We want a cheap little robot vacuum for people in flats with hard floors, the sort who'd never pay for a mapping machine. It should suck up dust and grit, clean right up to the skirting, and wipe the floor with a dry or damp cloth that comes off for washing. Plan on 100,000 a year. I want it leaving the factory at about 9 dollars, packing aside, so please keep it simple. It can wander about at random.

It has to fit under furniture with a 70 mm gap, and the body shouldn't be more than 290 mm across. Keep it under 1 kg. Run it from a single 3.7 V lithium cell, about 4 W, for an hour on a charge, and let it recharge within 4 hours from a 5 V, 0.5 A USB port. We already buy the USB lead with a 3.5 x 1.35 mm barrel plug, so use that. It should travel at 0.15 m/s or better, lift 2 mm crumbs, get over 2 mm flooring strips, and hold at least 150 ml of dirt, which the owner empties without tools. It must notice whatever it runs into, anywhere along its front, and not drive off the stairs. Any flap or door that's left open should survive a careless 10 N shove at its edge. Expect hair, dust and damp.

We have a moulding shop, a toolroom and an assembly line. Around us there are firms for sheet metal, die casting, turning, wire and springs, rubber, cut foam and textiles, plating, painting, cold heading and circuit boards, and the usual motor and connector dealers.

# The design

## What 4 W and 9 dollars allow

One 1,200 mAh cell holds 3.7 × 1.2 = 4.4 Wh, so 4 W lasts 1.1 hours. The current is soon shared out: two wheel motors at 0.2 A, a fan at 0.45 A, two brush motors at 0.1 A and a little for the board make 1.1 A. Nothing is left for a driven roller in the nozzle.

The load cases are:

- **Push.** At 0.7 to 0.8 kg, with a fifth of the weight on a caster and 0.9 N on the cloth, the tyres carry about 5 N. At a friction of 0.8 they push with 4 N before they slip.
- **Crumbs.** A 2 mm crumb falls at about 4.6 m/s, so the air must rise faster than that.
- **Open lid.** 10 N at its far edge, 161 mm from the hinge, is 1.6 N m, or 0.8 N m for each of two arms if they share it evenly.

## Layout: the dirt takes the shortest way

| Choice | Alternative | Why it loses |
|---|---|---|
| Bin in the middle, right over the nozzle, lifted out under a lid | Drawer at the rear | Needs some 65 mm of flat duct above the cloth, where hair lodges |
| Nozzle 42 × 6 with a winged scraper | Nozzle 80 × 6 | 1.3 l/s through 480 mm² is 2.7 m/s, too slow for a crumb |
| Two side brushes, open nozzle | Driven roller | No power left, and a sixth motor |
| Flat spur gear trains | Worm drives | More friction, from motors with little torque to spare |
| Optical bump switches | Contact switches | Moulding tolerances would decide whether they read pressed at rest |

The fan stands behind the bin, and the cell and board lie ahead of it. This weight in front keeps the caster on the floor. Wheels and gearboxes flank the bin. The body is 260 across.

## Air way

The fan should move about 1.3 l/s at 200 Pa, an estimate still to be tested. In the slot's 249 mm² that gives 5.2 m/s. The crumb rises only from z 3.5 to the chimney's top at z 31 and falls into the bin past a silicone flap. Air goes on through a strainer, a pleated filter and the fan, and leaves through 120 holes at the rear. The scraper's wings gather dirt from a width of 65.

The bin's rear wall leans by 3 degrees, so it presses on the fan's gasket only in the last 17 mm of its way down.

## Drives

| Output | Needed | Given |
|---|---|---|
| Wheel | 45 mN m to slip a tyre (2 N × 22.5 mm) | 21 rated (0.4 mN m × 81 × 0.65), 110 stalled |
| Brush | bending of two tufts, to be measured | 11 mN m rated, 50 stalled, 125 rpm |
| Fan | 0.7 mN m at 10,500 rpm | 0.7 rated, 3.7 stalled |

Rated torque gives 0.9 N at each tyre, against roughly 0.5 N of drag from the cloth. The wheels turn at 6,900 / 81 = 85 rpm, which on 45 mm tyres is 0.2 m/s.

Every stage is 10:30 teeth at module 0.5, four for a wheel and three for a brush. One cluster gear thus serves ten places, and one motor pinion four. If a wheel jams and its motor stalls, the last pinion's teeth see 15 N and about 59 MPa, close to acetal's yield. The controller counts 2 s of high current as a bump, which shortens this load but doesn't lower it; before release it must also cap the current near the 0.3 A at which a tyre slips.

The cost aim rules out ball bearings, encoders and suspension. The outer wheel bearing carries about 4 N, from the 2.5 N on its overhung tyre, on 4 × 6.6 mm, or 0.15 MPa. At 0.018 m/s that is 0.003 MPa m/s, against about 0.1 for plain nylon, so a greased bore in the nylon case will do.

## Feeling walls and stairs

The bumper slides 3 mm on two posts. Its springs hold it out with 1.1 N together and reach 1.3 N where the switches trip, a third of the tyres' push. Each arm carries a flag that cuts a light beam after 0.7 of travel, give or take 0.6. Rails on the chassis guide the bumper's outer feet, so that a glancing hit pushes it back instead of swinging its end onto the shell. The dark window in it has no sensor behind it. Its skirt hangs to 10 above the floor from end to end, 6 over the bristles; ending at 22 beside the middle, it would pass over thresholds and lamp feet there.

Three infrared sensors look down. The front one is 29 ahead of the trailing caster's contact, which leaves 0.14 s at 0.2 m/s. None looks down behind, so the controller backs the robot only straight over floor it has just crossed.

## Floor side

The nozzle clears the floor by 3.5, and the brush hubs, the lowest rigid parts apart from wheels, caster and mop, by 2.7. The mop plate floats, 3 up and 1.5 down, on two sprung posts, and ramps at front and rear lead it over strips. The brushes reach 10 past the body's side, to get at the skirting.

## Lid and button

The lid's hinge pins lie under the fixed front panel, and swan-neck arms lead round the panel's edge. At 0.8 N m an arm of 3.8 × 9 sees 37 MPa. ABS has no margin there, so the arms are glass-filled nylon. Beside its front screw hole the arm's foot, 3.6 thick, sees 50 MPa, and up to 85 if a shove in line with one arm loads it alone. A push-push latch holds the lid shut. One button starts and stops the machine.

## Pieces and processes at 100,000 a year

| Pieces | Material | Process, and what it asks |
|---|---|---|
| Chassis, shell, panel, lid, button, bumper, scroll and its cover, underside covers, wheel hubs, mop plate | ABS | Injection moulding; outer walls 1.8, draft 0.6 degrees, tall bosses cored |
| Ring, bezel | ABS | Moulded, then painted or plated |
| Bin and cover | clear ABS | Moulded; the flap's pegs are heat-staked |
| Window | PC | Moulded |
| Hinge arms | PA6-GF30 | Moulded, parted along the middle |
| Gear cases, impeller, caster roller | PA6 | Moulded |
| Gears, caster fork | acetal | Moulded |
| Brush hubs, strainer | PP | Moulded; hubs drilled for tufts |
| Scraper | TPE | Moulded |
| Tyres, button tip | natural rubber, silicone | Press-moulded |
| Gaskets, cell pad, flap, felt washers, cloth | foam, silicone, felt | Die-cut in one stroke; the cloth's edges are then turned up over a warm form |
| Axles | steel C10C | Cold-headed, knurled, nickel plated; cheaper than turning |
| Springs | stainless steel 304 | Coiled |
| Board | FR4 | Two layers, etched |

Bought parts are brushed 130 and 300 motors, a protected 18650 cell, switches, sensors, latch, filter, tufts, hook tape, connectors, capacitors, fuses, pins and screws.

## Leads

Motor and sensor leads are 26 AWG and the cell's are 22 AWG. Those to the wheels and fan run in clips beside the bin well. The charging and brush leads have plug series of their own, so they can't enter a neighbour's socket. No lead crosses a moving joint.

## Assembly and service

1. Sensors, charging socket, caster, fan and brush drives go into the chassis.
2. The bumper is pushed in from the front and dropped over its posts.
3. Wheel units and mop enter from below, then the board from above.
4. The bin is set in its well. The shell, already fitted with ring, lid, button and panel, is screwed on from below with six screws.
5. Cell, door, scraper and brushes follow from below.

The owner lifts out the bin and peels off the cloth by hand. Brushes, cell and wheel units come out from below with a screwdriver.

## Check against the brief

The model that follows doesn't yet have the larger bin, the further-reaching bumper, the larger cell and the thicker hinge arm feet asked for below; it can't be released until all four are in.

| Target | Verdict |
|---|---|
| 70 mm gap | Met: 60.6 over the button |
| 290 across | Met: 261.5 over the bumper; only bristles reach further |
| Under 1 kg | Met by estimate: 0.7 to 0.8 kg |
| 3.7 V, 4 W, one hour | Not shown: 1.1 hours when new, on the cell's full rating, but fast discharge and the low-cell stop take some of it; an aged cell will fall short. A larger cell must go in, such as 1,500 mAh (3 hours' charge plus the taper), and be run down |
| Charge within 4 hours | To be tested: 2.4 hours at 0.5 A, plus the taper at the end |
| Barrel plug 3.5 x 1.35 | Met: the socket is of that size |
| 0.15 m/s | Met: 0.2 |
| 2 mm crumbs | To be tested: depends on the 1.3 l/s |
| 2 mm strips | To be tested: clearances suffice, but the wheels have no suspension |
| 150 ml, no tools | Emptied without tools: met. Volume missed: about 200 ml to the brim, but only some 80 ml lies below the inlet flap, and more would bury it. The bin must grow and its flap sit higher, until 150 ml fits below it with the strainer still drawing air; the limits leave at most 6 in height, with 3 kept free under the furniture, and 28 in width for this |
| Skirting | Met for reach: 10 past the side |
| Washable cloth | Met: hook tape |
| Notices hits anywhere in front | Missed beside the bumper (the front half's last 14 degrees at either side), on up to 10 degrees of the bumper at either end, and for things lower than 10; there only wheel current and a time-out help. The bumper must reach back to the body's widest points, trip its switches when pushed sideways too, which its rails now prevent, and hang lower along its whole length; the charging socket must move out of its way, and how low the brushes and the 2 mm strips allow has to be worked out |
| Stairs | To be tested; it reverses only over floor it has just crossed |
| Hair, dust and damp | To be tested: felt rings guard the brush shafts, but the wheel axles have no seals |
| 10 N on the open lid | Not shown for the arms: up to 85 MPa at a screw hole, notch effect aside, against about 100 for damp PA6-GF30; their feet must be thicker there. Lid and panel to be tested |
| 9 dollars | Not costed, so open until parts, moulding and assembly are priced; shared gears, brushed motors, plain bearings, headed axles and random steering serve it |

design.py (build123d, millimetres) builds the pieces and their assembly, and ends with product, the parts list, where each made piece names the folder of its shop programs. Part 1 of 4:

FILE: design.py
"""Slim round robot vacuum: two driven wheels, two side brushes, a suction fan, a lift-out bin and a mop cloth. +y is forward."""
import functools
import math

from build123d import *


# Mouldings and screws
WALL = 1.8  # outer walls
INNER = 1.6  # deck, and housings that carry screws
THIN = 1.3  # wheel pockets, cell bay, bin and the scroll's walls
RIB = 1.2
DRAFT = 0.6  # degrees
LEAN = math.tan(math.radians(DRAFT))
SHUT_OFF = 3  # degrees, on edges beside which a mould's halves shut on each other
ROUND, THIN_ROUND, ROOT = 0.8, 0.6, 0.4  # inside corners: between walls, between thin walls, at a rib's root; outside, one wall more
LEAD = 0.3  # lead-in chamfer
PLAY = 0.2  # between mouldings that go together
SNAP_PLAY = 0.15  # under a barb that has clicked in
TIGHT, SHAFT_TIGHT = 0.08, 0.04  # press fits on the diameter: crush ribs; knurled shafts, and motor shafts as their makers ask
BOSS, PILOT, PILOT_DEEP, CLEAR, HEAD_ROOM = 5.2, 2.1, 9, 2.9, 5.6  # for 2.6 tapping screws
SMALL_BOSS, SMALL_PILOT, SMALL_CLEAR, SMALL_HEAD_ROOM = 4.4, 1.75, 2.4, 4.6  # for 2.2 tapping screws
PIN_D, PIN_LONG, PIN_SEAT = 2, 14, 2.05  # ISO 2338; a gear's pin is captive in a seat at each end
SIDES = (1, -1)  # right, left

# Upper shell
BODY_R, WAIST_R, SHOULDER_R = 130, 128.65, 125.4  # the convex side wall, from its lower edge up
SKIRT_Z, WAIST_Z, SHOULDER_Z, TOP_Z = 22, 40, 58.2, 59
SHOULDER_ROUND = 2.5
NOSE_R = 117.3  # the shell behind the bumper
END_X, END_Y, END_SLANT = 127, 28.5, 17  # where the side wall ends at the bumper, and its slant in degrees
DECK_Z = 55.5  # under lid, panel and ring
DECK_UNDER = DECK_Z - INNER
VENT_Z, VENT_LONG, VENT_HIGH, VENT_DEEP = 34, 127, 13.5, 0.5  # exhaust field
VENT_HOLE, VENT_ROWS, VENT_ROW_PITCH, VENT_COLUMNS, VENT_STEP = 1.5, 4, 2.8, 31, 1.85  # step in degrees
JACK_ANGLE, JACK_R, JACK_Z = 7, 129.4, 27.9  # the charging socket's face
JACK_WIDE, JACK_HIGH, HOLDER_WIDE, HOLDER_TOP = 7, 8.2, 9.4, 27
JACK_BLOCK, JACK_LONG, JACK_BUTTRESS = 3.3, 11.5, 9  # the buttress takes the plug's push
TOWERS = [(s * x, y) for x, y in ((55, 92), (95, -50.5), (44, -98)) for s in SIDES]  # the six shell screws
TOWER_Z, TOWER_D = 36, 8.4
TOWER_PLAY, TOWER_CLEAR = 0.6, 3.2  # the lip centres the shell; sockets and screw holes allow for both mouldings' shrinkage

# Ring, panel, lid and button
RING_IN, RING_OUT = 100.2, 109.2
RING_HOOKS = (30, 90, 150, 210, 270, 330)  # degrees
HOOK_WIDE, HOOK_Z, BARB = 8, 49.5, 0.5
HOOK_TIP_Z = HOOK_Z - 2
LUG_WIDE, LUG_THICK = 8, 1.8  # ring and window each have a lug that keys them and carries the gate's scar into free air
LID_R, LID_Z, SEAM_Y, SEAM = 99.8, 60, 52, 0.5
LID_UNDER = LID_Z - WALL
LID_RIM_Z = 57.4
HINGE_X, HINGE_Y, HINGE_Z, LID_PRESS, LID_OPEN = 60, 61, 54.5, 0.65, 103  # the lid's travel in degrees
HINGE_PIN_D, HINGE_PIN_LONG = 3, 16  # ISO 2338, captive between deck and panel
ARM_WIDE, NECK_IN, NECK_OUT, LEG, EYE_R, FOOT_Z, FOOT = 9, 10.6, 14.4, 4, 3.3, 53.2, 3.6  # swan-neck hinge arm
ARM_SCREWS_Y = (21, 42)
SWELL_R, SWELL_FLAT, SWELL, STOP_RIM = 24, 13, 0.6, 2.2  # lid and panel are thicker where the stop loads them
LID_RIB_X, LID_PAD_Y, LID_PAD_GAP = 28, 42.5, 0.25  # two pads keep the bin down on its gasket
STOP_SCREW_X, STOP_SCREW_Y = 8.8, 55.2  # a screw on each side of each of the lid's stops
PANEL_SCREWS = [*((s * HINGE_X + e * STOP_SCREW_X, STOP_SCREW_Y) for s in SIDES for e in SIDES), (0, 94)]
BUTTON_Y, BUTTON_LONG, BUTTON_WIDE, BUTTON_Z = 78, 38.5, 13, 60.6
BEZEL_LONG, BEZEL_WIDE, BEZEL_Z, BEZEL_UNDER = 42, 16.5, 60.3, 57.2
BUTTON_STEM, BUTTON_WELL_Z, BUTTON_SKIN, FLANGE_Z = 3.2, 52.5, 1.4, 56
BUTTON_PLAY, TACT_TRAVEL, BUTTON_STROKE = 0.15, 0.25, 1  # it clicks at 0.6; a bridge under its middle then stops it, and the switch bears 6 N
BUTTON_PIT_Z, BUTTON_BRIDGE = FLANGE_Z - 1.6, 9  # the pit lets either end dip, so that it clicks there too
TIP_D, TIP_SOFT, TIP_GRIP = 3.6, 3, 2.5  # the stem's silicone tip, 9 N/mm, takes up the rest of the stroke
LATCH_Y, LATCH_LONG, LATCH_WIDE, LATCH_HIGH, LATCH_COLLAR = -53, 10, 8, 15, 3  # push-push latch
STRIKE_D, STRIKE = 8, 0.5

# Bumper
BUMPER_AHEAD, BUMPER_IN, BUMPER_GAP = 1.5, 121, 3.5
WINDOW_Z, WINDOW_HIGH, WINDOW_END_Y, WINDOW_THICK = 35.5, 11.5, 44.5, 1.4
WINDOW_LOW, WINDOW_LUG_Y = WINDOW_Z - WINDOW_HIGH / 2, 125  # its lug ends there, inside the bumper
BUMPER_TRAVEL = 3
CHIN_Z = 10  # from end to end its skirt reaches down to meet thresholds and lamp feet
GUIDE_X, GUIDE_Y, GUIDE_Z, GUIDE_THICK = 38, 102, 28, 2  # posts on which the bumper slides
GUIDE_ARM, GUIDE_END_Y = (30.4, 46.4), 96  # its arms, from x to x
FEET, FEET_R, FEET_GAP = (28, 72, 108, 152), 121.6, 0.3  # ribs that land on the apron when it is pressed down; degrees
# The outer feet slide along two rails on the apron, so that a glancing hit pushes the bumper back instead of swinging its end onto the shell.
RAIL_X, RAIL_Y = FEET_R * math.cos(math.radians(FEET[0])) - PLAY, FEET_R * math.sin(math.radians(FEET[0]))  # its outer face, beside the foot
RAIL_THICK, RAIL_LONG, RAIL_Z, RAIL_LEAD = 1.4, 8, 26, 0.8
SPRING_D, SPRING_WIRE, SPRING_FITTED = 6, 0.4, 14
SPRING_Y, SPRING_Z = GUIDE_END_Y - SPRING_FITTED, GUIDE_Z + GUIDE_THICK / 2
# Each arm carries a flag. It cuts the beam of a slotted optical switch 0.7 into the travel, give or take 0.6, and touches nothing.
SWITCH_X, SWITCH_Y, FLAG_GAP, FLAG_THICK, FLAG_TOP = 24, 86, 0.7, 2, 34
SWITCH_LONG, SWITCH_WIDE, SWITCH_HIGH, SWITCH_SLOT, SWITCH_PINS = 13, 6, 10, 5, (10, 2.54)  # ITR9608, hanging under the board

# Chassis
FLOOR_Z, FLOOR_R, BILGE = 8, 111, 4  # the bilge is the round at each end of the floor's sloping edge
FLOOR_TOP = FLOOR_Z + WALL
ROOT_Z = FLOOR_Z + 1  # ribs and bosses start inside the floor
LIP_R, LIP_Z = 127.9, 26  # inside the shell's skirt
APRON_R, APRON_Y = 125.5, 46  # the ledge that closes the bumper's gap from below
EAR_D, EAR_Z, EAR_SEAT_Z = 8.6, 12.2, 10.4  # screw ears of the covers underneath
# 1.3 litres a second pass under the nozzle's lip (225 mm2) at 5.8 m/s, and rise in slot and chimney (250 mm2) at 5.2: a 2 mm crumb falls at 4.6.
SLOT_Y, SLOT_LONG, SLOT_WIDE, SLOT_CORNER, NOZZLE_Z, NOZZLE_WALL = 23, 42, 6, 2, 3.5, 1.4
SKID_Y, SKID_D = 39.5, 6.4  # lifts the nozzle over an edge
SCRAPER_Y, SCRAPER_X, SCRAPER_WING, SCRAPER_SWEEP = 18.2, 22, 12.5, 33  # it closes the nozzle behind, and its wings lead dirt in; degrees
SCRAPER_THICK, SCRAPER_Z, SCRAPER_GROOVE, GROOVE_Z = 1.6, 0.7, 1.25, 5
WELL_X, WELL_FRONT, WELL_REAR, BIN_SEATS_Y, BIN_GUIDE_X = 52.6, 48.4, -28, (35, -18), 43  # bin well
GUIDE_RAMP = 25  # degrees from upright, on top of the bin's guides
SENSORS = [(0, 110.6, 0), (106, 20, 100), (-106, 20, -100)]  # drop sensors: x, y, degrees
SENSOR_LONG, SENSOR_WIDE, SENSOR_HIGH, SENSOR_Z = 6.4, 4.9, 6.5, 12
CLIP_X, CLIPS_Y, LEADS_Z = 58.5, (24, 0), 28  # lead clips beside the well

# Mop: it floats on two posts, and its springs and weight press it down with 0.9 N (1.4 N at the top), which leaves the tyres 5 N
MOP_LONG, MOP_Y, MOP_CORNER, MOP_DROP, MOP_RISE = 128, -17, 3, 1.5, 3
MOP_FLAT, MOP_RAMP, MOP_SLOPE, MOP_BEND, MOP_RIDGE = 41.2, 5.4, 30, 2, 3.2  # sole, and a ramp at front and rear; degrees
TAPE_WIDE, TAPE_LONG, TAPE_THICK, TAPE_PITCH, CLOTH = 12, 108, 2, 22, 1.5
MOP_Z, MOP_TOP = CLOTH + TAPE_THICK, FLOOR_Z - MOP_RISE
MOP_POST_X, MOP_LAND_D, MOP_LAND_Z, MOP_TOWER_Z = 59.3, 7, 14, 28  # each post is guided at its land and in its tower's roof
MOP_SPRING_D, MOP_SPRING = 6.7, MOP_TOWER_Z - WALL - MOP_LAND_Z

# Cell and board
CELL_D, CELL_LONG, CELL_X, CELL_Y, CELL_Z = 18.4, 68, -12, 61, 20  # protected 18650, with room for its plug and a finger at one end
BAY_X, BAY_WIDE, BAY_Z, DOOR_SCREW_X = 48, 21, 30.6, 54
CELL_PAD, PAD_THICK = (44, 10, 1), 2  # long, wide, corner radius
BOARD_LONG, BOARD_WIDE, BOARD_THICK, BOARD_Y, BOARD_Z = 90, 40, 1.2, 73, 38
BOARD_TOP, BOARD_CORNER, LAMP_X, LAMP_HOLE = BOARD_Z + BOARD_THICK, 2, 9, 4  # two lamps shine up into the button
BOARD_SCREWS = [(22, 58), (-22, 58), (0, 68)]
JST = {  # pitch, housing beyond the outer pins together, from y to y, its height, the plug's top, the board's holes
    "PH": (2, 3.9, (-2.8, 1.7), 6, 7.8, 0.75), "XH": (2.5, 4.9, (-3.4, 2.35), 7, 9.8, 1), "ZH": (1.5, 3, (-2.2, 1.3), 4.5, 5.6, 0.73),
}
SOCKETS = {  # series, pins, x, y, degrees; the charging lead and the brushes' leads have series of their own, and fit nowhere else
    "right wheel": ("PH", 2, 41, 58, 90), "left wheel": ("PH", 2, -41, 58, -90), "charge": ("XH", 2, 40.5, 65.75, 90), "fan": ("PH", 2, -41, 66, -90),
    "right brush": ("ZH", 2, 41, 73.25, 90), "left brush": ("ZH", 2, -41, 73.25, -90),
    "right drop": ("PH", 3, 41, 83, 90), "left drop": ("PH", 3, -41, 83, -90), "front drop": ("PH", 3, -11, 89, 180),
}
VH_PITCH, VH_LONG, VH_BASE, VH_TOP, VH_POST, CELL_SOCKET_X = 3.96, 11.8, 3.2, 16.5, 1.14, 30  # JST VH, hanging from the board into the cell's bay
TACT_HIGH, TACT_PINS = 5, (6.5, 4.5)  # tactile switch 6 x 6

# Gears, shared by wheel and brush drives
MODULE, PINION_TEETH, WHEEL_TEETH, SHIFT, BACKLASH = 0.5, 10, 30, 0.4, 0.16
STAGE = WHEEL_TEETH / PINION_TEETH
CENTRES = MODULE * (PINION_TEETH + WHEEL_TEETH) / 2
PINION_TIP, WHEEL_TIP, PINION_ROOT, WHEEL_ROOT = 3.15, 7.9, 1.92, 6.67  # radii; the teeth run from 0.16 under the centres to 0.3 over, and the play is 0.15
GEAR_FACE, PINION_FACE, GEAR_STEP, MOTOR_PINION = 3, 4, 3.5, 5
GEAR_BORE, GEAR_POST, END_FLOAT = 2.1, 3.7, 0.2
PLATE, FIRST_GEAR, PINION_Z = 2, 3.2, 2.5  # from the motor's face
GEAR_Z = [FIRST_GEAR + k * GEAR_STEP for k in range(4)]
BOX_PINS, DRIVE_PINS = (1, 3.1, 5.2), (1, 1.2, 3)  # where each pin starts

# Wheel units; in a gearbox, x runs from the motor to the output and z along the shafts
WHEEL_X, WHEEL_Y, WHEEL_D, WHEEL_WIDE, RIM_D, TREADS = 95, -15, 45, 14, 39, 30
AXLE_Z, TYRE_STRETCH = WHEEL_D / 2, 0.9  # the tyre is moulded under its rim's size
AXLE_D, AXLE_LONG, AXLE_START, AXLE_PLAY = 4, 28, 6.2, 0.15
AXLE_PILOT, AXLE_SEAT = 3, 3.6  # its inner end, and the wheel's seat, whose knurl of 3.8 passes the bearing
BOX_X, BOX_TRAIN, BOX_SPLIT, BOX_HIGH, BOX_ENDS = 66, 4 * CENTRES, 18.4, 20, (-11.7, 57.3)
BOX_SCREWS = [(52, 0), (-6.3, 4.7), (-6.3, -4.7)]
BOX_CUP, BOX_CUP_Z, BOX_BEARING = 6.8, 16.8, 25
MOTOR_D, MOTOR_FLATS, MOTOR_LONG, MOTOR_TAB_X, MOTOR_SEAT, MOTOR_BOSS = 20.1, 15.1, 25, 6.6, 12, 6.1  # 130 motor
MOTOR_Y = WHEEL_Y - BOX_TRAIN
POCKET_Z, POCKET_IN_X = AXLE_Z + BOX_HIGH / 2, 36.5
COVER_SCREWS = [(76, 8.5), (52, -73)]
LINE_SOCKET_X, LINE_SOCKET_BACK = 54, 6  # the unit's plug hangs on its leads over the pocket, and comes out through the port with it

# Brush drives
BRUSH_X, BRUSH_Y, BRUSH_R, BRUSH_SWING = 78, 69, 62, -3  # the tips pass the body's side by 10; swing of the gearbox in degrees
BRUSH_PARK = 3 * 360 / WHEEL_TEETH
DRIVE_TRAIN, DRIVE_SPLIT, DRIVE_Z = 3 * CENTRES, 14.4, 31.4
DRIVE_SCREWS = [(15, 15.5), (15, -15.5), (-16.5, 0)]
DRIVE_ENDS = (12.7, 10.3)  # radii round the motor and the output
FLAT_MOTOR_D, FLAT_MOTOR_LONG, FLAT_MOTOR_SCREW, FLAT_MOTOR_TAB, FLAT_MOTOR_BOSS = 24.4, 12.3, 8.5, 8, 6  # 300 motor
JOURNAL_D, NOSE_D, SQUARE, SQUARE_DEEP = 7, 10.2, 5, 6
RECESS_D, RECESS_Z, HUB_TOP = 18, 13.2, 12
FELT_D, FELT_BORE, FELT = 16, 6.6, 1  # it wipes the journal
TUFTS, TUFT_D, TUFT_HOLE, TUFT_ROOT, TUFT_Z, TUFT_DROOP, HUB_ARM_R, HUB_DISC_Z = 2, 2, 1.9, 10, 5.8, 11, 17, 7.4

# Caster
CASTER_Y, TRAIL, ROLLER_D, ROLLER_WIDE = 89.5, 7.5, 16, 8
CASTER_ROOM, CASTER_Z, STEM_D, STEM_TOP, THRUST_D = 32.8, 19.3, 5.2, 33, 7.4  # stem and thrust face are greased

# Bin and air way
BIN_X, BIN_FRONT, BIN_REAR, BIN_Z, BIN_TOP, BIN_WALL = 50, 48, -27, 11.9, 54, THIN
BIN_WEDGE, BIN_DRAFT = 3, 1  # degrees; it wedges between the well's front guides and the fan's gasket
CHIMNEY_Z, FLAP_ROOT_Y, FLAP_PEGS, FLAP_PEG_Y, FLAP_HOLE, FLAP = 31, 38.8, (-15, 0, 15), 41.3, 3, 0.5
FLAP_LIFT = 19  # degrees; 20 Pa of the fan's draught open it by 6, the chimney's width
STAKE_D, STAKE_HIGH = 5, 1.3  # heat-staked heads over the flap
CATCH_Y, CATCH_Z, CATCH_WIDE, CATCH, CATCH_BARB = 10, 42, 16, 0.7, 0.85
SCOOP_WIDE, SCOOP_DEEP = 22, 5  # lets a fingertip under each hook, which comes off with 3 N
DETENTS, DETENT_WIDE, DETENT_Y, DETENT = (-14, 14), 6, 14, 0.8  # nibs on the strainer click into notches over the port, and let go at 2 to 4 N
GRIPS_Y = (-1, 23)  # finger pockets in the bin's cover
PORT_Z, PORT_LONG, PORT_HIGH = 32, 66, 22
FILTER_LONG, FILTER_HIGH, FILTER_DEEP, STRAINER_Y, STRAINER_WALL = 70, 25, 8, -14.2, 1.4
GASKET, GASKET_GAP, GASKET_LAND = 3, 2.1, 5  # soft foam, squeezed by 30% at fan and slot
FAN_Y, IMPELLER_D, EYE_D, BLADES = -70, 50, 31, 9
VOLUTE_R, VOLUTE_GROWTH, OUTLET_X, OUTLET_Y = 27, 2.5, 12, -33
PLENUM_Z, SCROLL_Z, FAN_MOTOR_Z, HOOD_X, HOOD_Y, HOOD_Z = 16, 29.6, 24.5, 39.5, -39.2, 49
FAN_SCREWS = [(27.5, -43.8), (-27.5, -43.8), (-15.7, -97.2)]
FAN_BOSS_Z = SCROLL_Z - PLAY  # short, so that the screws press the scroll on the floor

CUT = Mode.SUBTRACT
ON_BASE = (Align.CENTER, Align.CENTER, Align.MIN)
AXIS = [(0, 0)]
INSIDE, OUTSIDE = 1, -1


# Features that every moulding uses; each adds to the part that is being built
def oblong(x0, x1, y0, y1, r=0):
    with BuildSketch() as outline:
        with Locations(((x0 + x1) / 2, (y0 + y1) / 2)):
            RectangleRounded(abs(x1 - x0), abs(y1 - y0), r) if r else Rectangle(abs(x1 - x0), abs(y1 - y0))
    return outline.sketch


def around(x, y, long, wide, r=0):
    return oblong(x - long / 2, x + long / 2, y - wide / 2, y + wide / 2, r)


def discs(spots, d):
    with BuildSketch() as outline:
        with Locations(*spots):
            Circle(d / 2)
    return outline.sketch


def stadium(long, wide):
    with BuildSketch() as outline:
        SlotOverall(long, wide)
    return outline.sketch


def pad(outline, z0, z1, mode=Mode.ADD, draft=DRAFT, at=Location()):
    """Extrudes an outline from z0 to z1, narrowing toward z1."""
    solids = []
    for face in outline.faces():
        face = face if face.normal_at().Z > 0 else -face
        solid = Solid.extrude_taper(face, (0, 0, abs(z1 - z0)), draft) if draft else Solid.extrude(face, (0, 0, abs(z1 - z0)))
        solids.append((solid if z1 > z0 else solid.mirror(Plane.XY)).moved(at * Pos(0, 0, z0)))
    add(solids, mode=mode)


def slab(outline, z0, z1, mode=Mode.ADD, at=Location()):
    pad(outline, z0, z1, mode, 0, at)


def dome(outline, z0, z1, radius, mode=Mode.ADD, draft=DRAFT, at=Location()):
    """A pad with its sharp edges rounded, all but those at z0."""
    with BuildPart() as rounded:
        pad(outline, z0, z1, draft=draft)
        fillet([e for e in corners(rounded.part, OUTSIDE) if not lies_at(e, z0)], radius)
    add(rounded.part.moved(at), mode=mode)


def corners(part, which=INSIDE):
    """The edges along which two faces meet in a sharp inside or outside corner."""
    sides = {}
    for face in part.faces():
        for edge in face.edges():
            sides.setdefault(edge, []).append(face.normal_at(edge @ 0.5))
    return [edge for edge, normals in sides.items() if which * normals[0].cross(edge % 0.5).dot(normals[-1]) > 0.7]


def lies_at(edge, *levels):
    return any(all(abs((edge @ t).Z - z) < 0.01 for t in (0, 0.5, 1)) for z in levels)


def upright(edge):
    return abs((edge % 0.5).Z) > 0.99


def turn(points, spots=AXIS, mode=Mode.ADD, at=Location()):
    """Revolves a profile of (r, z) about an upright axis at each spot; a third number rounds that corner."""
    profile = Face(Wire.make_polygon([(r, 0, z) for r, z, *_ in points]))
    for r, z, radius in (point for point in points if len(point) == 3):
        profile = profile.fillet_2d(radius, [profile.vertices().sort_by_distance((r, 0, z))[0]])
    solid = Solid.revolve(profile, 360, Axis.Z)
    add([solid.moved(at * Pos(x, y)) for x, y in spots], mode=mode)


def post(spots, d, z0, z1, mode=Mode.ADD, lean=LEAN, at=Location()):
    """A drafted boss, or a cored recess, from its root at z0 to diameter d at z1."""
    turn([(0, z0), (d / 2 + lean * abs(z1 - z0), z0), (d / 2, z1), (0, z1)], spots, mode, at)


def hole(spots, d, z0, z1, lead=LEAD, at=Location()):
    """A pin hole from its mouth at z0, which has a lead-in, to z1."""
    mouth = [(d / 2 + lead, z0), (d / 2, z0 + math.copysign(lead, z1 - z0))] if lead else [(d / 2, z0)]
    turn([(0, z0), *mouth, (d / 2, z1), (0, z1)], spots, CUT, at)


def pilot(spots, d, z0, z1):
    """A drafted hole for a tapping screw, d across at 3 from its mouth."""
    way = math.copysign(1, z1 - z0)
    r = lambda deep: d / 2 - (deep - 3) * LEAN
    turn([(0, z0), (r(LEAD) + LEAD, z0), (r(LEAD), z0 + way * LEAD), (r(abs(z1 - z0)), z1), (0, z1)], spots, CUT)


def peg(spots, d, z0, z1, lead=LEAD):
    turn([(0, z0), (d / 2, z0), (d / 2, z1 - math.copysign(lead, z1 - z0)), (d / 2 - lead, z1), (0, z1)], spots)


def both(spots):
    return [(s * x, y) for s in SIDES for x, y in spots]


# The skin
@functools.cache
def drum(grow=0.0, drop=0.0, straight=False):
    """The body's round, its wall moved out by grow and its top lowered by drop."""
    foot, shoulder = (BODY_R + grow, SKIRT_Z), (SHOULDER_R + grow + drop * 0.2, SHOULDER_Z - drop)
    with BuildPart() as body:
        with BuildSketch(Plane.XZ) as profile:
            with BuildLine():
                Polyline(foot, (0, SKIRT_Z), (0, TOP_Z - drop), (RING_OUT - 1, TOP_Z - drop), shoulder)
                Line(shoulder, foot) if straight else ThreePointArc(shoulder, (WAIST_R + grow, WAIST_Z), foot)
            make_face()
            fillet(profile.vertices().sort_by(Axis.X)[-2], SHOULDER_ROUND - drop)
        revolve(axis=Axis.Z)
    return body.part


def end_y(x):
    return END_Y + (END_X - abs(x)) * math.tan(math.radians(END_SLANT))


def ahead(shift):
    """All that lies ahead of the side wall's slanted ends, moved forward by shift."""
    with BuildSketch() as outline:
        Polygon((-150, end_y(150) + shift), (-95, end_y(95) + shift), (95, end_y(95) + shift), (150, end_y(150) + shift), (150, 150), (-150, 150), align=None)
    return outline.sketch


@functools.cache
def bumper_room(grow):
    with BuildPart() as room:
        pad(ahead(-grow - LEAN * (LID_Z - SKIRT_Z)), LID_Z, SKIRT_Z - 1)
        post(AXIS, 2 * (NOSE_R - grow), SKIRT_Z - 1, LID_Z, CUT)
    return room.part


@functools.cache
def shell_room():
    with BuildPart() as room:
        add(drum(-WALL, WALL))
        add(bumper_room(WALL), mode=CUT)
        post(AXIS, 2 * (RING_OUT + PLAY + INNER), LID_Z, DECK_UNDER, CUT)
        fillet([e for e in corners(room.part) if upright(e)], THIN_ROUND + WALL)
        fillet([e for e in corners(room.part, OUTSIDE) if not lies_at(e, SKIRT_Z)], THIN_ROUND)  # no larger, or the top would sink
    return room.part


JACK_AT = Rot(0, 0, JACK_ANGLE)
VENT_AT = Plane.XZ.location  # its z points to the rear
VENTS = [(BODY_R * math.sin(math.radians((c - VENT_COLUMNS // 2) * VENT_STEP)), VENT_Z + (r - (VENT_ROWS - 1) / 2) * VENT_ROW_PITCH)
         for c in range(VENT_COLUMNS) for r in range(VENT_ROWS) if 0 < c < VENT_COLUMNS - 1 or 0 < r < VENT_ROWS - 1]
ARM_SLOT = (ARM_SCREWS_Y[0] - 4.5, HINGE_Y + 7)


def exhaust_field(reach=BODY_R + 2):
    with BuildPart() as field:
        slab(Pos(0, VENT_Z) * stadium(VENT_LONG, VENT_HIGH), 100, reach, at=VENT_AT)
        add(drum(-VENT_DEEP), mode=CUT)
    return field.part


def exhaust_holes():
    with BuildPart() as holes:
        post(VENTS, VENT_HOLE, BODY_R + 2, 108, lean=0, at=VENT_AT)
    return holes.part


def socket_notch():
    """Stepped, in the skirt's lower edge."""
    with BuildPart() as notch:
        pad(around(BODY_R - 1, 0, 8, HOLDER_WIDE + 2 * PLAY), SKIRT_Z, HOLDER_TOP + 0.1, at=JACK_AT)
        pad(around(BODY_R - 1, 0, 7.6, JACK_WIDE + 2 * PLAY), SKIRT_Z, JACK_Z + JACK_HIGH / 2, at=JACK_AT)
    return notch.part


def arm_notches():
    """The bumper's arms pass through them"""
    with BuildPart() as notches:
        for s in SIDES:
            pad(oblong(s * (GUIDE_ARM[0] - 1.4), s * (GUIDE_ARM[1] + 1.4), 104, 120), SKIRT_Z, GUIDE_Z + GUIDE_THICK + 0.6, draft=SHUT_OFF)
    return notches.part


def make_upper_shell():
    with BuildPart() as shell:
        add(drum())
        add(bumper_room(0), mode=CUT)
        post(AXIS, 2 * (RING_OUT + PLAY), LID_Z, DECK_Z, CUT)
        fillet([e for e in shell.edges().filter_by(GeomType.CIRCLE) if abs(e.radius - NOSE_R) < 0.1], 0.5)
        add(shell_room(), mode=CUT)
        # screw bosses, hinge saddles, cups for the panel's bosses and the button's spring, latch collar, hook ledges, the fan motor's stops
        post(TOWERS, BOSS, DECK_Z - 0.5, TOWER_Z)
        for s in SIDES:
            pad(around(0, FAN_Y + s * 5.2, 7, RIB), DECK_Z - 0.5, FAN_MOTOR_Z + MOTOR_LONG + 2 * PLAY)
        fillet([e for e in corners(shell.part) if lies_at(e, DECK_UNDER)], ROOT)
        for s in SIDES:
            pad(oblong(s * HINGE_X - HINGE_PIN_LONG / 2 - WALL, s * HINGE_X + HINGE_PIN_LONG / 2 + WALL, STOP_SCREW_Y, HINGE_Y + EYE_R), DECK_Z - 0.5, FOOT_Z - INNER)
        post(PANEL_SCREWS, SMALL_BOSS + 3.2, DECK_Z - 0.5, FOOT_Z - INNER)
        post([(0, BUTTON_Y)], SPRING_D + 3.4, DECK_Z - 0.5, BUTTON_WELL_Z - INNER)
        slab(Pos(0, BUTTON_Y) * stadium(BEZEL_LONG + 3, BEZEL_WIDE + 3), BUTTON_PIT_Z - INNER, DECK_UNDER)
        for angle in (0, 90):  # under a foot, this prop lands on the board's middle screw
            pad(around(0, 0, 4.4, 1.4), DECK_Z - 1.2, BOARD_TOP + 2.2, at=Location(BOARD_SCREWS[2], angle))
        pad(around(0, LATCH_Y, LATCH_LONG + 3, LATCH_WIDE + 3, 1), DECK_Z - 0.5, DECK_Z - LATCH_COLLAR)
        for angle in RING_HOOKS:
            pad(oblong(RING_IN - 1.8, RING_IN - 0.3, -HOOK_WIDE / 2, HOOK_WIDE / 2), DECK_Z - 0.5, HOOK_Z, at=Rot(0, 0, angle))
            slab(oblong(RING_IN - 0.3, RING_IN + 2.2, -HOOK_WIDE / 2 - 0.5, HOOK_WIDE / 2 + 0.5), DECK_UNDER, DECK_Z, CUT, Rot(0, 0, angle))
        pilot(TOWERS, PILOT, TOWER_Z, TOWER_Z + PILOT_DEEP)
        post(TOWERS, PILOT + 0.5, DECK_Z, TOWER_Z + PILOT_DEEP + RIB, CUT)  # cored from above
        hole(PANEL_SCREWS, SMALL_BOSS + 2 * PLAY, DECK_Z, FOOT_Z)
        hole(PANEL_SCREWS, SMALL_CLEAR, FOOT_Z, FOOT_Z - INNER, 0)
        hole(both([(LAMP_X, BUTTON_Y)]), LAMP_HOLE, DECK_Z, BUTTON_PIT_Z - INNER, 0)
        slab(Pos(0, BUTTON_Y) * stadium(BEZEL_LONG + PLAY, BEZEL_WIDE + PLAY), BUTTON_PIT_Z, DECK_Z, CUT)
        slab(around(0, BUTTON_Y, BUTTON_BRIDGE, BEZEL_WIDE + 1), BUTTON_PIT_Z, FLANGE_Z - BUTTON_STROKE)
        hole([(0, BUTTON_Y)], SPRING_D + 2 * PLAY, FLANGE_Z - BUTTON_STROKE, BUTTON_WELL_Z)
        hole([(0, BUTTON_Y)], BUTTON_STEM + 2 * PLAY, BUTTON_WELL_Z, BUTTON_WELL_Z - INNER)
        slab(around(0, LATCH_Y, LATCH_LONG + PLAY, LATCH_WIDE + PLAY), DECK_Z - LATCH_COLLAR, DECK_Z, CUT)
        slab(oblong(-WELL_X - 0.3, WELL_X + 0.3, WELL_REAR, WELL_FRONT + 0.3, 2), DECK_UNDER, DECK_Z, CUT)
        for s in SIDES:
            pad(oblong(s * HINGE_X - ARM_WIDE / 2 - 0.3, s * HINGE_X + ARM_WIDE / 2 + 0.3, *ARM_SLOT), DECK_Z, FOOT_Z - 2, CUT)
            slab(around(s * HINGE_X, HINGE_Y, HINGE_PIN_LONG + 2 * PLAY, HINGE_PIN_D + PLAY), HINGE_Z - HINGE_PIN_D / 2, DECK_Z, CUT)
        with BuildPart(mode=CUT):  # slot for the ring's lug
            post(AXIS, 2 * (RING_OUT + PLAY), DECK_Z, DECK_UNDER, lean=0)
            slab(oblong(RING_OUT - LUG_THICK - 0.5, BODY_R, -LUG_WIDE / 2 - PLAY, LUG_WIDE / 2 + PLAY), DECK_UNDER, DECK_Z, Mode.INTERSECT)
        add([socket_notch(), arm_notches(), exhaust_field()], mode=CUT)
        add(exhaust_holes(), mode=CUT)
    return shell.part


def make_ring():
    with BuildPart() as ring:
        turn([(RING_IN, DECK_Z), (RING_IN + 0.05, TOP_Z - 0.2), (RING_IN + 0.25, TOP_Z), (RING_OUT - 0.25, TOP_Z), (RING_OUT - 0.05, TOP_Z - 0.2), (RING_OUT, DECK_Z),
              (RING_OUT - RIB, DECK_Z), (RING_OUT - RIB - 0.05, TOP_Z - WALL), (RING_IN + RIB + 0.05, TOP_Z - WALL), (RING_IN + RIB, DECK_Z)])
        with BuildPart(mode=Mode.PRIVATE) as hook:
            with BuildSketch(Plane.XZ):
                Polygon((RING_IN - 0.1, DECK_Z), (RING_IN - 0.17, HOOK_Z - SNAP_PLAY), (RING_IN - 0.36 - BARB, HOOK_Z - SNAP_PLAY), (RING_IN - 0.36 - BARB, HOOK_Z - 0.6),
                        (RING_IN - 0.1, HOOK_TIP_Z), (RING_IN + RIB - 0.3, HOOK_TIP_Z), (RING_IN + RIB - 0.15, DECK_Z), align=None)
            extrude(amount=HOOK_WIDE, both=True)
            pad(around(RING_IN, 0, 6, HOOK_WIDE), DECK_Z, HOOK_TIP_Z, Mode.INTERSECT, SHUT_OFF)
        add([hook.part.rotate(Axis.Z, angle) for angle in RING_HOOKS])
        with BuildPart():  # lug
            turn([(RING_OUT - LUG_THICK - 0.1, TOP_Z - WALL), (RING_OUT - 0.5, TOP_Z - WALL), (RING_OUT, DECK_Z), (RING_OUT + 0.08, HOOK_TIP_Z), (RING_OUT - LUG_THICK + 0.1, HOOK_TIP_Z)])
            pad(around(RING_OUT, 0, 8, LUG_WIDE), TOP_Z - WALL, HOOK_TIP_Z, Mode.INTERSECT, SHUT_OFF)
    return ring.part


def top_disc(y0, y1, grow=0):
    with BuildSketch() as outline:
        Circle(LID_R + grow)
        add(oblong(-BODY_R, BODY_R, y0, y1), mode=Mode.INTERSECT)
    return outline.sketch


def make_front_panel():
    with BuildPart() as panel:
        pad(top_disc(SEAM_Y + SEAM / 2, BODY_R), DECK_Z, LID_Z)
        fillet(panel.faces().sort_by(Axis.Z)[-1].edges(), 0.5)
        slab(top_disc(SEAM_Y + SEAM / 2 + RIB, BODY_R, -RIB), DECK_Z, LID_UNDER, CUT)
        post(PANEL_SCREWS, SMALL_BOSS, LID_UNDER, FOOT_Z)
        for s in SIDES:  # ribs that keep the hinge pins down and back the lid's stop
            for x in (s * HINGE_X + e * (HINGE_PIN_LONG + ARM_WIDE + 1) / 4 for e in SIDES):
                pad(oblong(x - RIB / 2, x + RIB / 2, SEAM_Y + 1, HINGE_Y + 4), LID_UNDER, HINGE_Z + HINGE_PIN_D / 2 + 0.1)
            slab(oblong(s * HINGE_X - STOP_SCREW_X, s * HINGE_X + STOP_SCREW_X, SEAM_Y + 1, SEAM_Y + SEAM / 2 + STOP_RIM), DECK_Z, LID_UNDER)
            pad(around(s * HINGE_X, STOP_SCREW_Y + 1.2, 2 * STOP_SCREW_X, RIB), LID_UNDER, DECK_Z + PLAY)
        pilot(PANEL_SCREWS, SMALL_PILOT, FOOT_Z, LID_UNDER + 0.5)
        slab(Pos(0, BUTTON_Y) * stadium(BEZEL_LONG + PLAY, BEZEL_WIDE + PLAY), LID_UNDER, LID_Z, CUT)
    return panel.part


def make_lid():
    with BuildPart() as lid:
        slab(top_disc(-BODY_R, SEAM_Y - SEAM / 2), LID_UNDER, LID_Z)
        fillet(lid.faces().sort_by(Axis.Z)[-1].edges(), 0.5)
        with Locations((0, HINGE_Y, HINGE_Z)):  # relief that lets the front edge pass the panel
            Cylinder(NECK_IN - PLAY, 2 * BODY_R, rotation=(0, 90, 0), mode=CUT)
        with BuildSketch(Plane.XY.offset(LID_RIM_Z)):  # rim, stiffening ribs and the strike's seat
            Circle(LID_R - 0.3)
            Circle(LID_R - 0.3 - RIB, mode=CUT)
            with GridLocations(2 * LID_RIB_X, 1, 2, 1):
                Rectangle(1, 2 * LID_R)
            with GridLocations(1, 2 * LID_RIB_X, 1, 2):
                Rectangle(2 * LID_R, 1)
            add(top_disc(-BODY_R, SEAM_Y - 6, -0.3), mode=Mode.INTERSECT)
            with Locations((0, LATCH_Y)):
                Circle(STRIKE_D / 2 + RIB)
                Circle(STRIKE_D / 2 + 0.1, mode=CUT)
        extrude(amount=LID_UNDER - LID_RIM_Z)
        spots = both([(HINGE_X, y) for y in ARM_SCREWS_Y])
        post(spots, SMALL_BOSS, LID_UNDER, FOOT_Z)
        turn([(0, LID_UNDER), (SWELL_R, LID_UNDER), (SWELL_FLAT, LID_UNDER - SWELL), (0, LID_UNDER - SWELL)], both([(HINGE_X, ARM_SCREWS_Y[0])]))
        for s in SIDES:  # ties between the bosses, and pads over the bin
            pad(oblong(s * HINGE_X - RIB / 2, s * HINGE_X + RIB / 2, *ARM_SCREWS_Y), LID_UNDER, FOOT_Z + PLAY)
            pad(around(s * LID_RIB_X, LID_PAD_Y, THIN, 5), LID_UNDER, DECK_Z + LID_PAD_GAP)
        pilot(spots, SMALL_PILOT, FOOT_Z, LID_UNDER + 0.3)
    return lid.part


ARM_SCREWS_AT = Plane.XZ.location  # in the arm, screws run along y


def make_hinge_arm():
    """About the hinge pin: x forward, y up. Wide open, the leg meets the panel's rim"""
    stop, past = HINGE_Z - DECK_Z, Rot(0, 0, LID_OPEN - 90)
    with BuildPart() as arm:
        with BuildSketch():
            Circle(NECK_OUT)
            Circle(NECK_IN, mode=CUT)
            add(oblong(-NECK_OUT, 0, -NECK_OUT, LID_UNDER - HINGE_Z) + past * oblong(-LEG, stop + LEG, -NECK_OUT - 1, 0), mode=Mode.INTERSECT)
            add(past * oblong(stop, stop + LEG, -NECK_IN - 1, 0))
            Circle(EYE_R)
            add(oblong(ARM_SLOT[0] + 1.2 - HINGE_Y, -NECK_IN - 0.5, FOOT_Z - FOOT - HINGE_Z, FOOT_Z - HINGE_Z))
        extrude(amount=ARM_WIDE / 2, both=True, taper=DRAFT)
        hole(AXIS, HINGE_PIN_D + 0.15, ARM_WIDE / 2, -ARM_WIDE / 2)
        hole([(y - HINGE_Y, 0) for y in ARM_SCREWS_Y], SMALL_CLEAR, HINGE_Z - FOOT_Z + FOOT, HINGE_Z - FOOT_Z, 0, ARM_SCREWS_AT)
    return arm.part


def make_bezel():
    with BuildPart() as bezel:
        pad(stadium(BEZEL_LONG, BEZEL_WIDE), LID_UNDER, BEZEL_Z)
        chamfer(bezel.faces().sort_by(Axis.Z)[-1].edges(), 0.3)
        pad(stadium(BEZEL_LONG + 3, BEZEL_WIDE + 3), DECK_Z, LID_UNDER, draft=1)  # skirt, caught between panel and deck
        pad(stadium(BEZEL_LONG + 0.4, BEZEL_WIDE + 0.4), DECK_Z, BEZEL_UNDER, CUT, 1)
        pad(stadium(BUTTON_LONG + 0.5, BUTTON_WIDE + 0.5), BEZEL_UNDER, BEZEL_Z, CUT)
    return bezel.part


TIP_Z = BOARD_TOP + TACT_HIGH + BUTTON_PLAY


def make_button():
    """Moulded translucent, so that the lamps under it glow through."""
    inside = BUTTON_Z - BUTTON_SKIN
    with BuildPart() as button:
        pad(stadium(BUTTON_LONG, BUTTON_WIDE), BEZEL_UNDER, BUTTON_Z)
        fillet(button.faces().sort_by(Axis.Z)[-1].edges(), 0.4)
        slab(stadium(BEZEL_LONG - 0.4, BEZEL_WIDE - 0.4), FLANGE_Z, BEZEL_UNDER)  # flange
        pad(stadium(BUTTON_LONG - 2 * RIB, BUTTON_WIDE - 2 * RIB), FLANGE_Z, inside, CUT)
        post(AXIS, BUTTON_STEM - PLAY, inside, TIP_Z + TIP_SOFT)  # stem
        fillet([e for e in corners(button.part) if lies_at(e, inside)], THIN_ROUND)
        with BuildSketch(Plane.XY.offset(BUTTON_Z)):  # moulded power symbol
            Circle(4.9)
            Circle(4.2, mode=CUT)
            add(oblong(-1.4, 1.4, 0, 6), mode=CUT)
            add(oblong(-0.35, 0.35, -0.3, 5.4))
        extrude(amount=-0.25, mode=CUT)
    return button.part


def make_button_tip():
    """As moulded, before it is stretched over the stem"""
    top, cup = TIP_SOFT + TIP_GRIP, BUTTON_STEM / 2 + 0.9
    with BuildPart() as tip:
        turn([(0, 0), (TIP_D / 2, 0), (TIP_D / 2 + 0.05, TIP_SOFT - 1), (cup - 0.05, TIP_SOFT - 0.3), (cup, top), (0, top)])
        hole(AXIS, BUTTON_STEM - 2 * PLAY, top, TIP_SOFT)
    return tip.part


@functools.cache
def window_band(grow=0.0):
    """The round-ended band of the bumper's window, right through from side to side."""
    with BuildPart() as band:
        with BuildSketch(Plane.YZ):
            with Locations((WINDOW_END_Y + 60, WINDOW_Z)):
                SlotOverall(120 + 2 * grow, WINDOW_HIGH + 2 * grow)
        extrude(amount=BODY_R + 10, both=True)
    return band.part


def bumper_skin(grow=0.0, drop=0.0, straight=False):
    """The body's round again, standing forward by half the bumper's travel."""
    return drum(grow, drop, straight).moved(Pos(0, BUMPER_AHEAD))


def window_rebate():
    with BuildPart() as rebate:
        add(window_band(0.1))
        add(bumper_skin(-WINDOW_THICK), mode=CUT)
        with BuildPart():  # slot for the window's lug
            slab(oblong(-LUG_WIDE / 2 - PLAY, LUG_WIDE / 2 + PLAY, WINDOW_LUG_Y, BODY_R + BUMPER_AHEAD), WINDOW_LOW - 0.1, WINDOW_LOW + WINDOW_THICK + 0.3)
            add(bumper_skin(-WALL, WALL, True), mode=CUT)
    return rebate.part


def web_fronts():
    """The outline of the webs' front walls as seen from behind, with leaning edges"""
    with BuildPart() as fronts:
        for s in SIDES:
            pad(oblong(s * (GUIDE_ARM[0] - 1.5), s * (GUIDE_ARM[1] + 1.5), GUIDE_Y, BODY_R + 5), SHOULDER_Z - 1, GUIDE_Z, draft=SHUT_OFF)
        post(AXIS, 2 * (BUMPER_IN + THIN), TOP_Z, SKIRT_Z, Mode.INTERSECT)
    return fronts.part


def make_bumper():
    with BuildPart() as webs:  # two boxed webs hang from the top flange and carry the arms
        for s in SIDES:
            pad(oblong(s * GUIDE_ARM[0], s * GUIDE_ARM[1], GUIDE_Y, BODY_R + 5), SHOULDER_Z - 1, GUIDE_Z)
        add(bumper_skin(-1, 1), mode=Mode.INTERSECT)
        with BuildPart(mode=CUT):
            for s in SIDES:
                pad(oblong(s * (GUIDE_ARM[0] + 1.4), s * (GUIDE_ARM[1] - 1.4), GUIDE_Y, BODY_R + 5), GUIDE_Z, SHOULDER_Z)
            post(AXIS, 2 * (BUMPER_IN + THIN), TOP_Z, SKIRT_Z, CUT)
        add(web_fronts())
    with BuildPart() as feet:
        for angle in FEET:
            pad(oblong(FEET_R, BODY_R + 5, -0.85, 0.85), SHOULDER_Z - 1, SKIRT_Z + FEET_GAP, at=Rot(0, 0, angle))
        add(bumper_skin(-1.2, 1.2, True), mode=Mode.INTERSECT)
    with BuildPart() as chin:
        turn([(BODY_R - WALL, SKIRT_Z), (BODY_R, SKIRT_Z), (BODY_R - 0.2, CHIN_Z), (BODY_R - WALL + 0.15, CHIN_Z)], [(0, BUMPER_AHEAD)])
        pad(ahead(BUMPER_GAP), SKIRT_Z, CHIN_Z, Mode.INTERSECT)
    with BuildPart() as bumper:
        add(bumper_skin())
        add(bumper_skin(-WALL, WALL, True), mode=CUT)
        add([webs.part, feet.part])
        pad(ahead(BUMPER_GAP), SKIRT_Z, LID_Z, Mode.INTERSECT)
        post(AXIS, 2 * (BUMPER_IN - LEAN * (TOP_Z - SKIRT_Z)), TOP_Z, SKIRT_Z, CUT)
        for s in SIDES:  # arms with a slot for the guide post, a tongue that grips the spring and a flag for the switch
            with BuildSketch(Plane.XY.offset(GUIDE_Z)):
                add(oblong(s * (GUIDE_ARM[0] + 0.6), s * (GUIDE_ARM[1] - 0.6), GUIDE_END_Y, BODY_R))
                Circle(BUMPER_IN + 0.5, mode=Mode.INTERSECT)
                add(around(s * GUIDE_X, GUIDE_END_Y - 2, 4.8, 8, 1.5))
                add(oblong(s * (SWITCH_X - FLAG_THICK / 2), s * (GUIDE_ARM[0] + 3.6), GUIDE_END_Y - 3, GUIDE_END_Y + 1))
                add(around(s * GUIDE_X, GUIDE_Y + BUMPER_TRAVEL / 2, BOSS + 0.6, BOSS + BUMPER_TRAVEL + 0.06, 2), mode=CUT)
            extrude(amount=GUIDE_THICK)
            pad(oblong(s * SWITCH_X - FLAG_THICK / 2, s * SWITCH_X + FLAG_THICK / 2, SWITCH_Y + FLAG_GAP, GUIDE_END_Y), GUIDE_Z, FLAG_TOP)
        add(chin.part)
        add(window_rebate(), mode=CUT)
    return bumper.part


def window_lug(low):
    """The taper of the window's lug, from its top down to low"""
    with BuildPart() as lug:
        pad(oblong(-LUG_WIDE / 2, LUG_WIDE / 2, low, WINDOW_LOW + WINDOW_THICK), -BODY_R - BUMPER_AHEAD, -WINDOW_LUG_Y, draft=SHUT_OFF, at=VENT_AT)
    return lug.part


def make_window():
    with BuildPart() as window:
        add(window_band())
        add(bumper_skin(), mode=Mode.INTERSECT)
        add(bumper_skin(0.04 - WINDOW_THICK), mode=CUT)
        low, high = WINDOW_LOW, WINDOW_LOW + WINDOW_HIGH  # its edges lean in, for draft
        turn([(BODY_R + 0.2, low), (BODY_R - 4, low + 0.15), (BODY_R - 5, high - 0.15), (BODY_R - 0.8, high), (BODY_R + 0.2, high)], [(0, BUMPER_AHEAD)], Mode.INTERSECT)
        with BuildPart():
            add(window_lug(low - 1))
            add(bumper_skin(), mode=Mode.INTERSECT)
            split(bisect_by=Plane.XY.offset(low))
    return window.part


# Chassis, and the covers, scraper and mop underneath
@functools.cache
def bowl(inset=0.0, top=SKIRT_Z):
    """The chassis's outside, moved in by inset: set back under the bumper, out to the skirt behind it."""
    foot, low = FLOOR_R - inset * math.tan(math.radians(22.5)), FLOOR_Z + inset
    nose, rim, bend = NOSE_R - inset, LIP_R - inset, BILGE - inset
    with BuildPart() as body:
        turn([(0, low), (foot, low, bend), (foot + SKIRT_Z - FLOOR_Z, SKIRT_Z + inset), (rim, SKIRT_Z + inset), (rim + 0.4, LID_Z), (0, LID_Z)])
        slab(ahead(-inset), 0, LID_Z, CUT)
        turn([(0, low), (foot, low, bend), (nose, low + nose - foot, bend), (nose + LEAN * 45, low + nose - foot + 45), (0, low + nose - foot + 45)])
        slab(around(0, 0, 300, 300), top, LID_Z + 10, CUT)
    return body.part


def drive_at(s):
    """A brush gearbox, its motor face up and its shafts pointing down."""
    way = Vector(-s * math.sin(math.radians(BRUSH_SWING)), math.cos(math.radians(BRUSH_SWING)), 0)
    return Plane(Vector(s * BRUSH_X, BRUSH_Y, DRIVE_Z) - way * DRIVE_TRAIN, way, (0, 0, -1)).location

def box_at(s):
    """A wheel gearbox, its motor inboard."""
    return Plane((s * BOX_X, MOTOR_Y, AXLE_Z), (0, 1, 0), (s, 0, 0)).location


def plan(at, spots):
    return [tuple((at * Pos(x, y)).position)[:2] for x, y in spots]


def pocket_plan(s, grow=0.0):
    """Gearbox and motor of a wheel unit, seen from below."""
    with BuildSketch() as outline:
        add(oblong(s * (BOX_X - grow), s * (BOX_X + BOX_SPLIT + PLATE + grow), MOTOR_Y + BOX_ENDS[0] - grow, MOTOR_Y + BOX_ENDS[1] + grow))
        add(oblong(s * (POCKET_IN_X - grow), s * (BOX_X + 1), MOTOR_Y + BOX_ENDS[0] - grow, MOTOR_Y - BOX_ENDS[0] + grow))
        knee = (s * BOX_X, MOTOR_Y - BOX_ENDS[0], 0)
        fillet(outline.vertices().sort_by_distance(knee)[1:], THIN_ROUND + grow)
        fillet(outline.vertices().sort_by_distance(knee)[0], 2 * THIN - grow)
    return outline.sketch


def ear_plan(spot, toward, grow=0.0):
    """A screw ear, with its neck toward the cover."""
    with BuildSketch() as outline:
        with Locations(Location(spot, toward)):
            Circle(EAR_D / 2 + grow)
            Rectangle(EAR_D / 2 + 3.5, EAR_D + 2 * grow, align=(Align.MIN, Align.CENTER))
    return outline.sketch


def cover_ears(s):
    return [((s * x, y), toward) for (x, y), toward in zip(COVER_SCREWS, (-90, 90))]


DOOR_EARS = [((DOOR_SCREW_X, CELL_Y), 180), ((-DOOR_SCREW_X, CELL_Y), 0)]
EARS = [*cover_ears(1), *cover_ears(-1), *DOOR_EARS]
MOP_POSTS = both([(MOP_POST_X, MOP_Y)])
BRUSHES = both([(BRUSH_X, BRUSH_Y)])
GUIDES = both([(GUIDE_X, GUIDE_Y)])
MOTOR_PORT = (POCKET_IN_X + 4.2, MOTOR_Y, 7, 18)  # holes that a plug passes: x, y, long, wide
CELL_PORT = (CELL_SOCKET_X + 0.2, CELL_Y, 11, VH_LONG + 1.6)


def scraper_plan(thick, past=0.0):
    """Straight behind the nozzle, with a wing swept forward at each end."""
    sweep = math.radians(SCRAPER_SWEEP)
    along, across = Vector(math.cos(sweep), math.sin(sweep)), Vector(-math.sin(sweep), math.cos(sweep))
    knee = lambda e: Vector(SCRAPER_X - e * thick / 2 * math.tan(sweep / 2), SCRAPER_Y + e * thick / 2)
    tip = lambda e: Vector(SCRAPER_X, SCRAPER_Y) + along * (SCRAPER_WING + past) + across * (e * thick / 2)
    right = [(p.X, p.Y) for p in (knee(-1), tip(-1), tip(1), knee(1))]
    with BuildSketch() as outline:
        Polygon(*right, *[(-x, y) for x, y in right[::-1]], align=None)
    return outline.sketch


@functools.cache
def arch(s, grow):
    """The room round a wheel."""
    r = WHEEL_D / 2 + 1.5 + grow
    with BuildPart() as room:
        pad(oblong(s * (BOX_X + BOX_SPLIT + PLATE - 0.5 - grow), s * (WHEEL_X + WHEEL_WIDE / 2 + 2 + grow), WHEEL_Y - r, WHEEL_Y + r), FLOOR_Z + bool(grow), AXLE_Z + r)
        fillet(room.faces().sort_by(Axis.Z)[-1].edges().filter_by(Axis.X), r - 3)
        fillet([e for e in corners(room.part, OUTSIDE) if (e @ 0.5).Z > FLOOR_TOP], THIN_ROUND + grow)
    return room.part
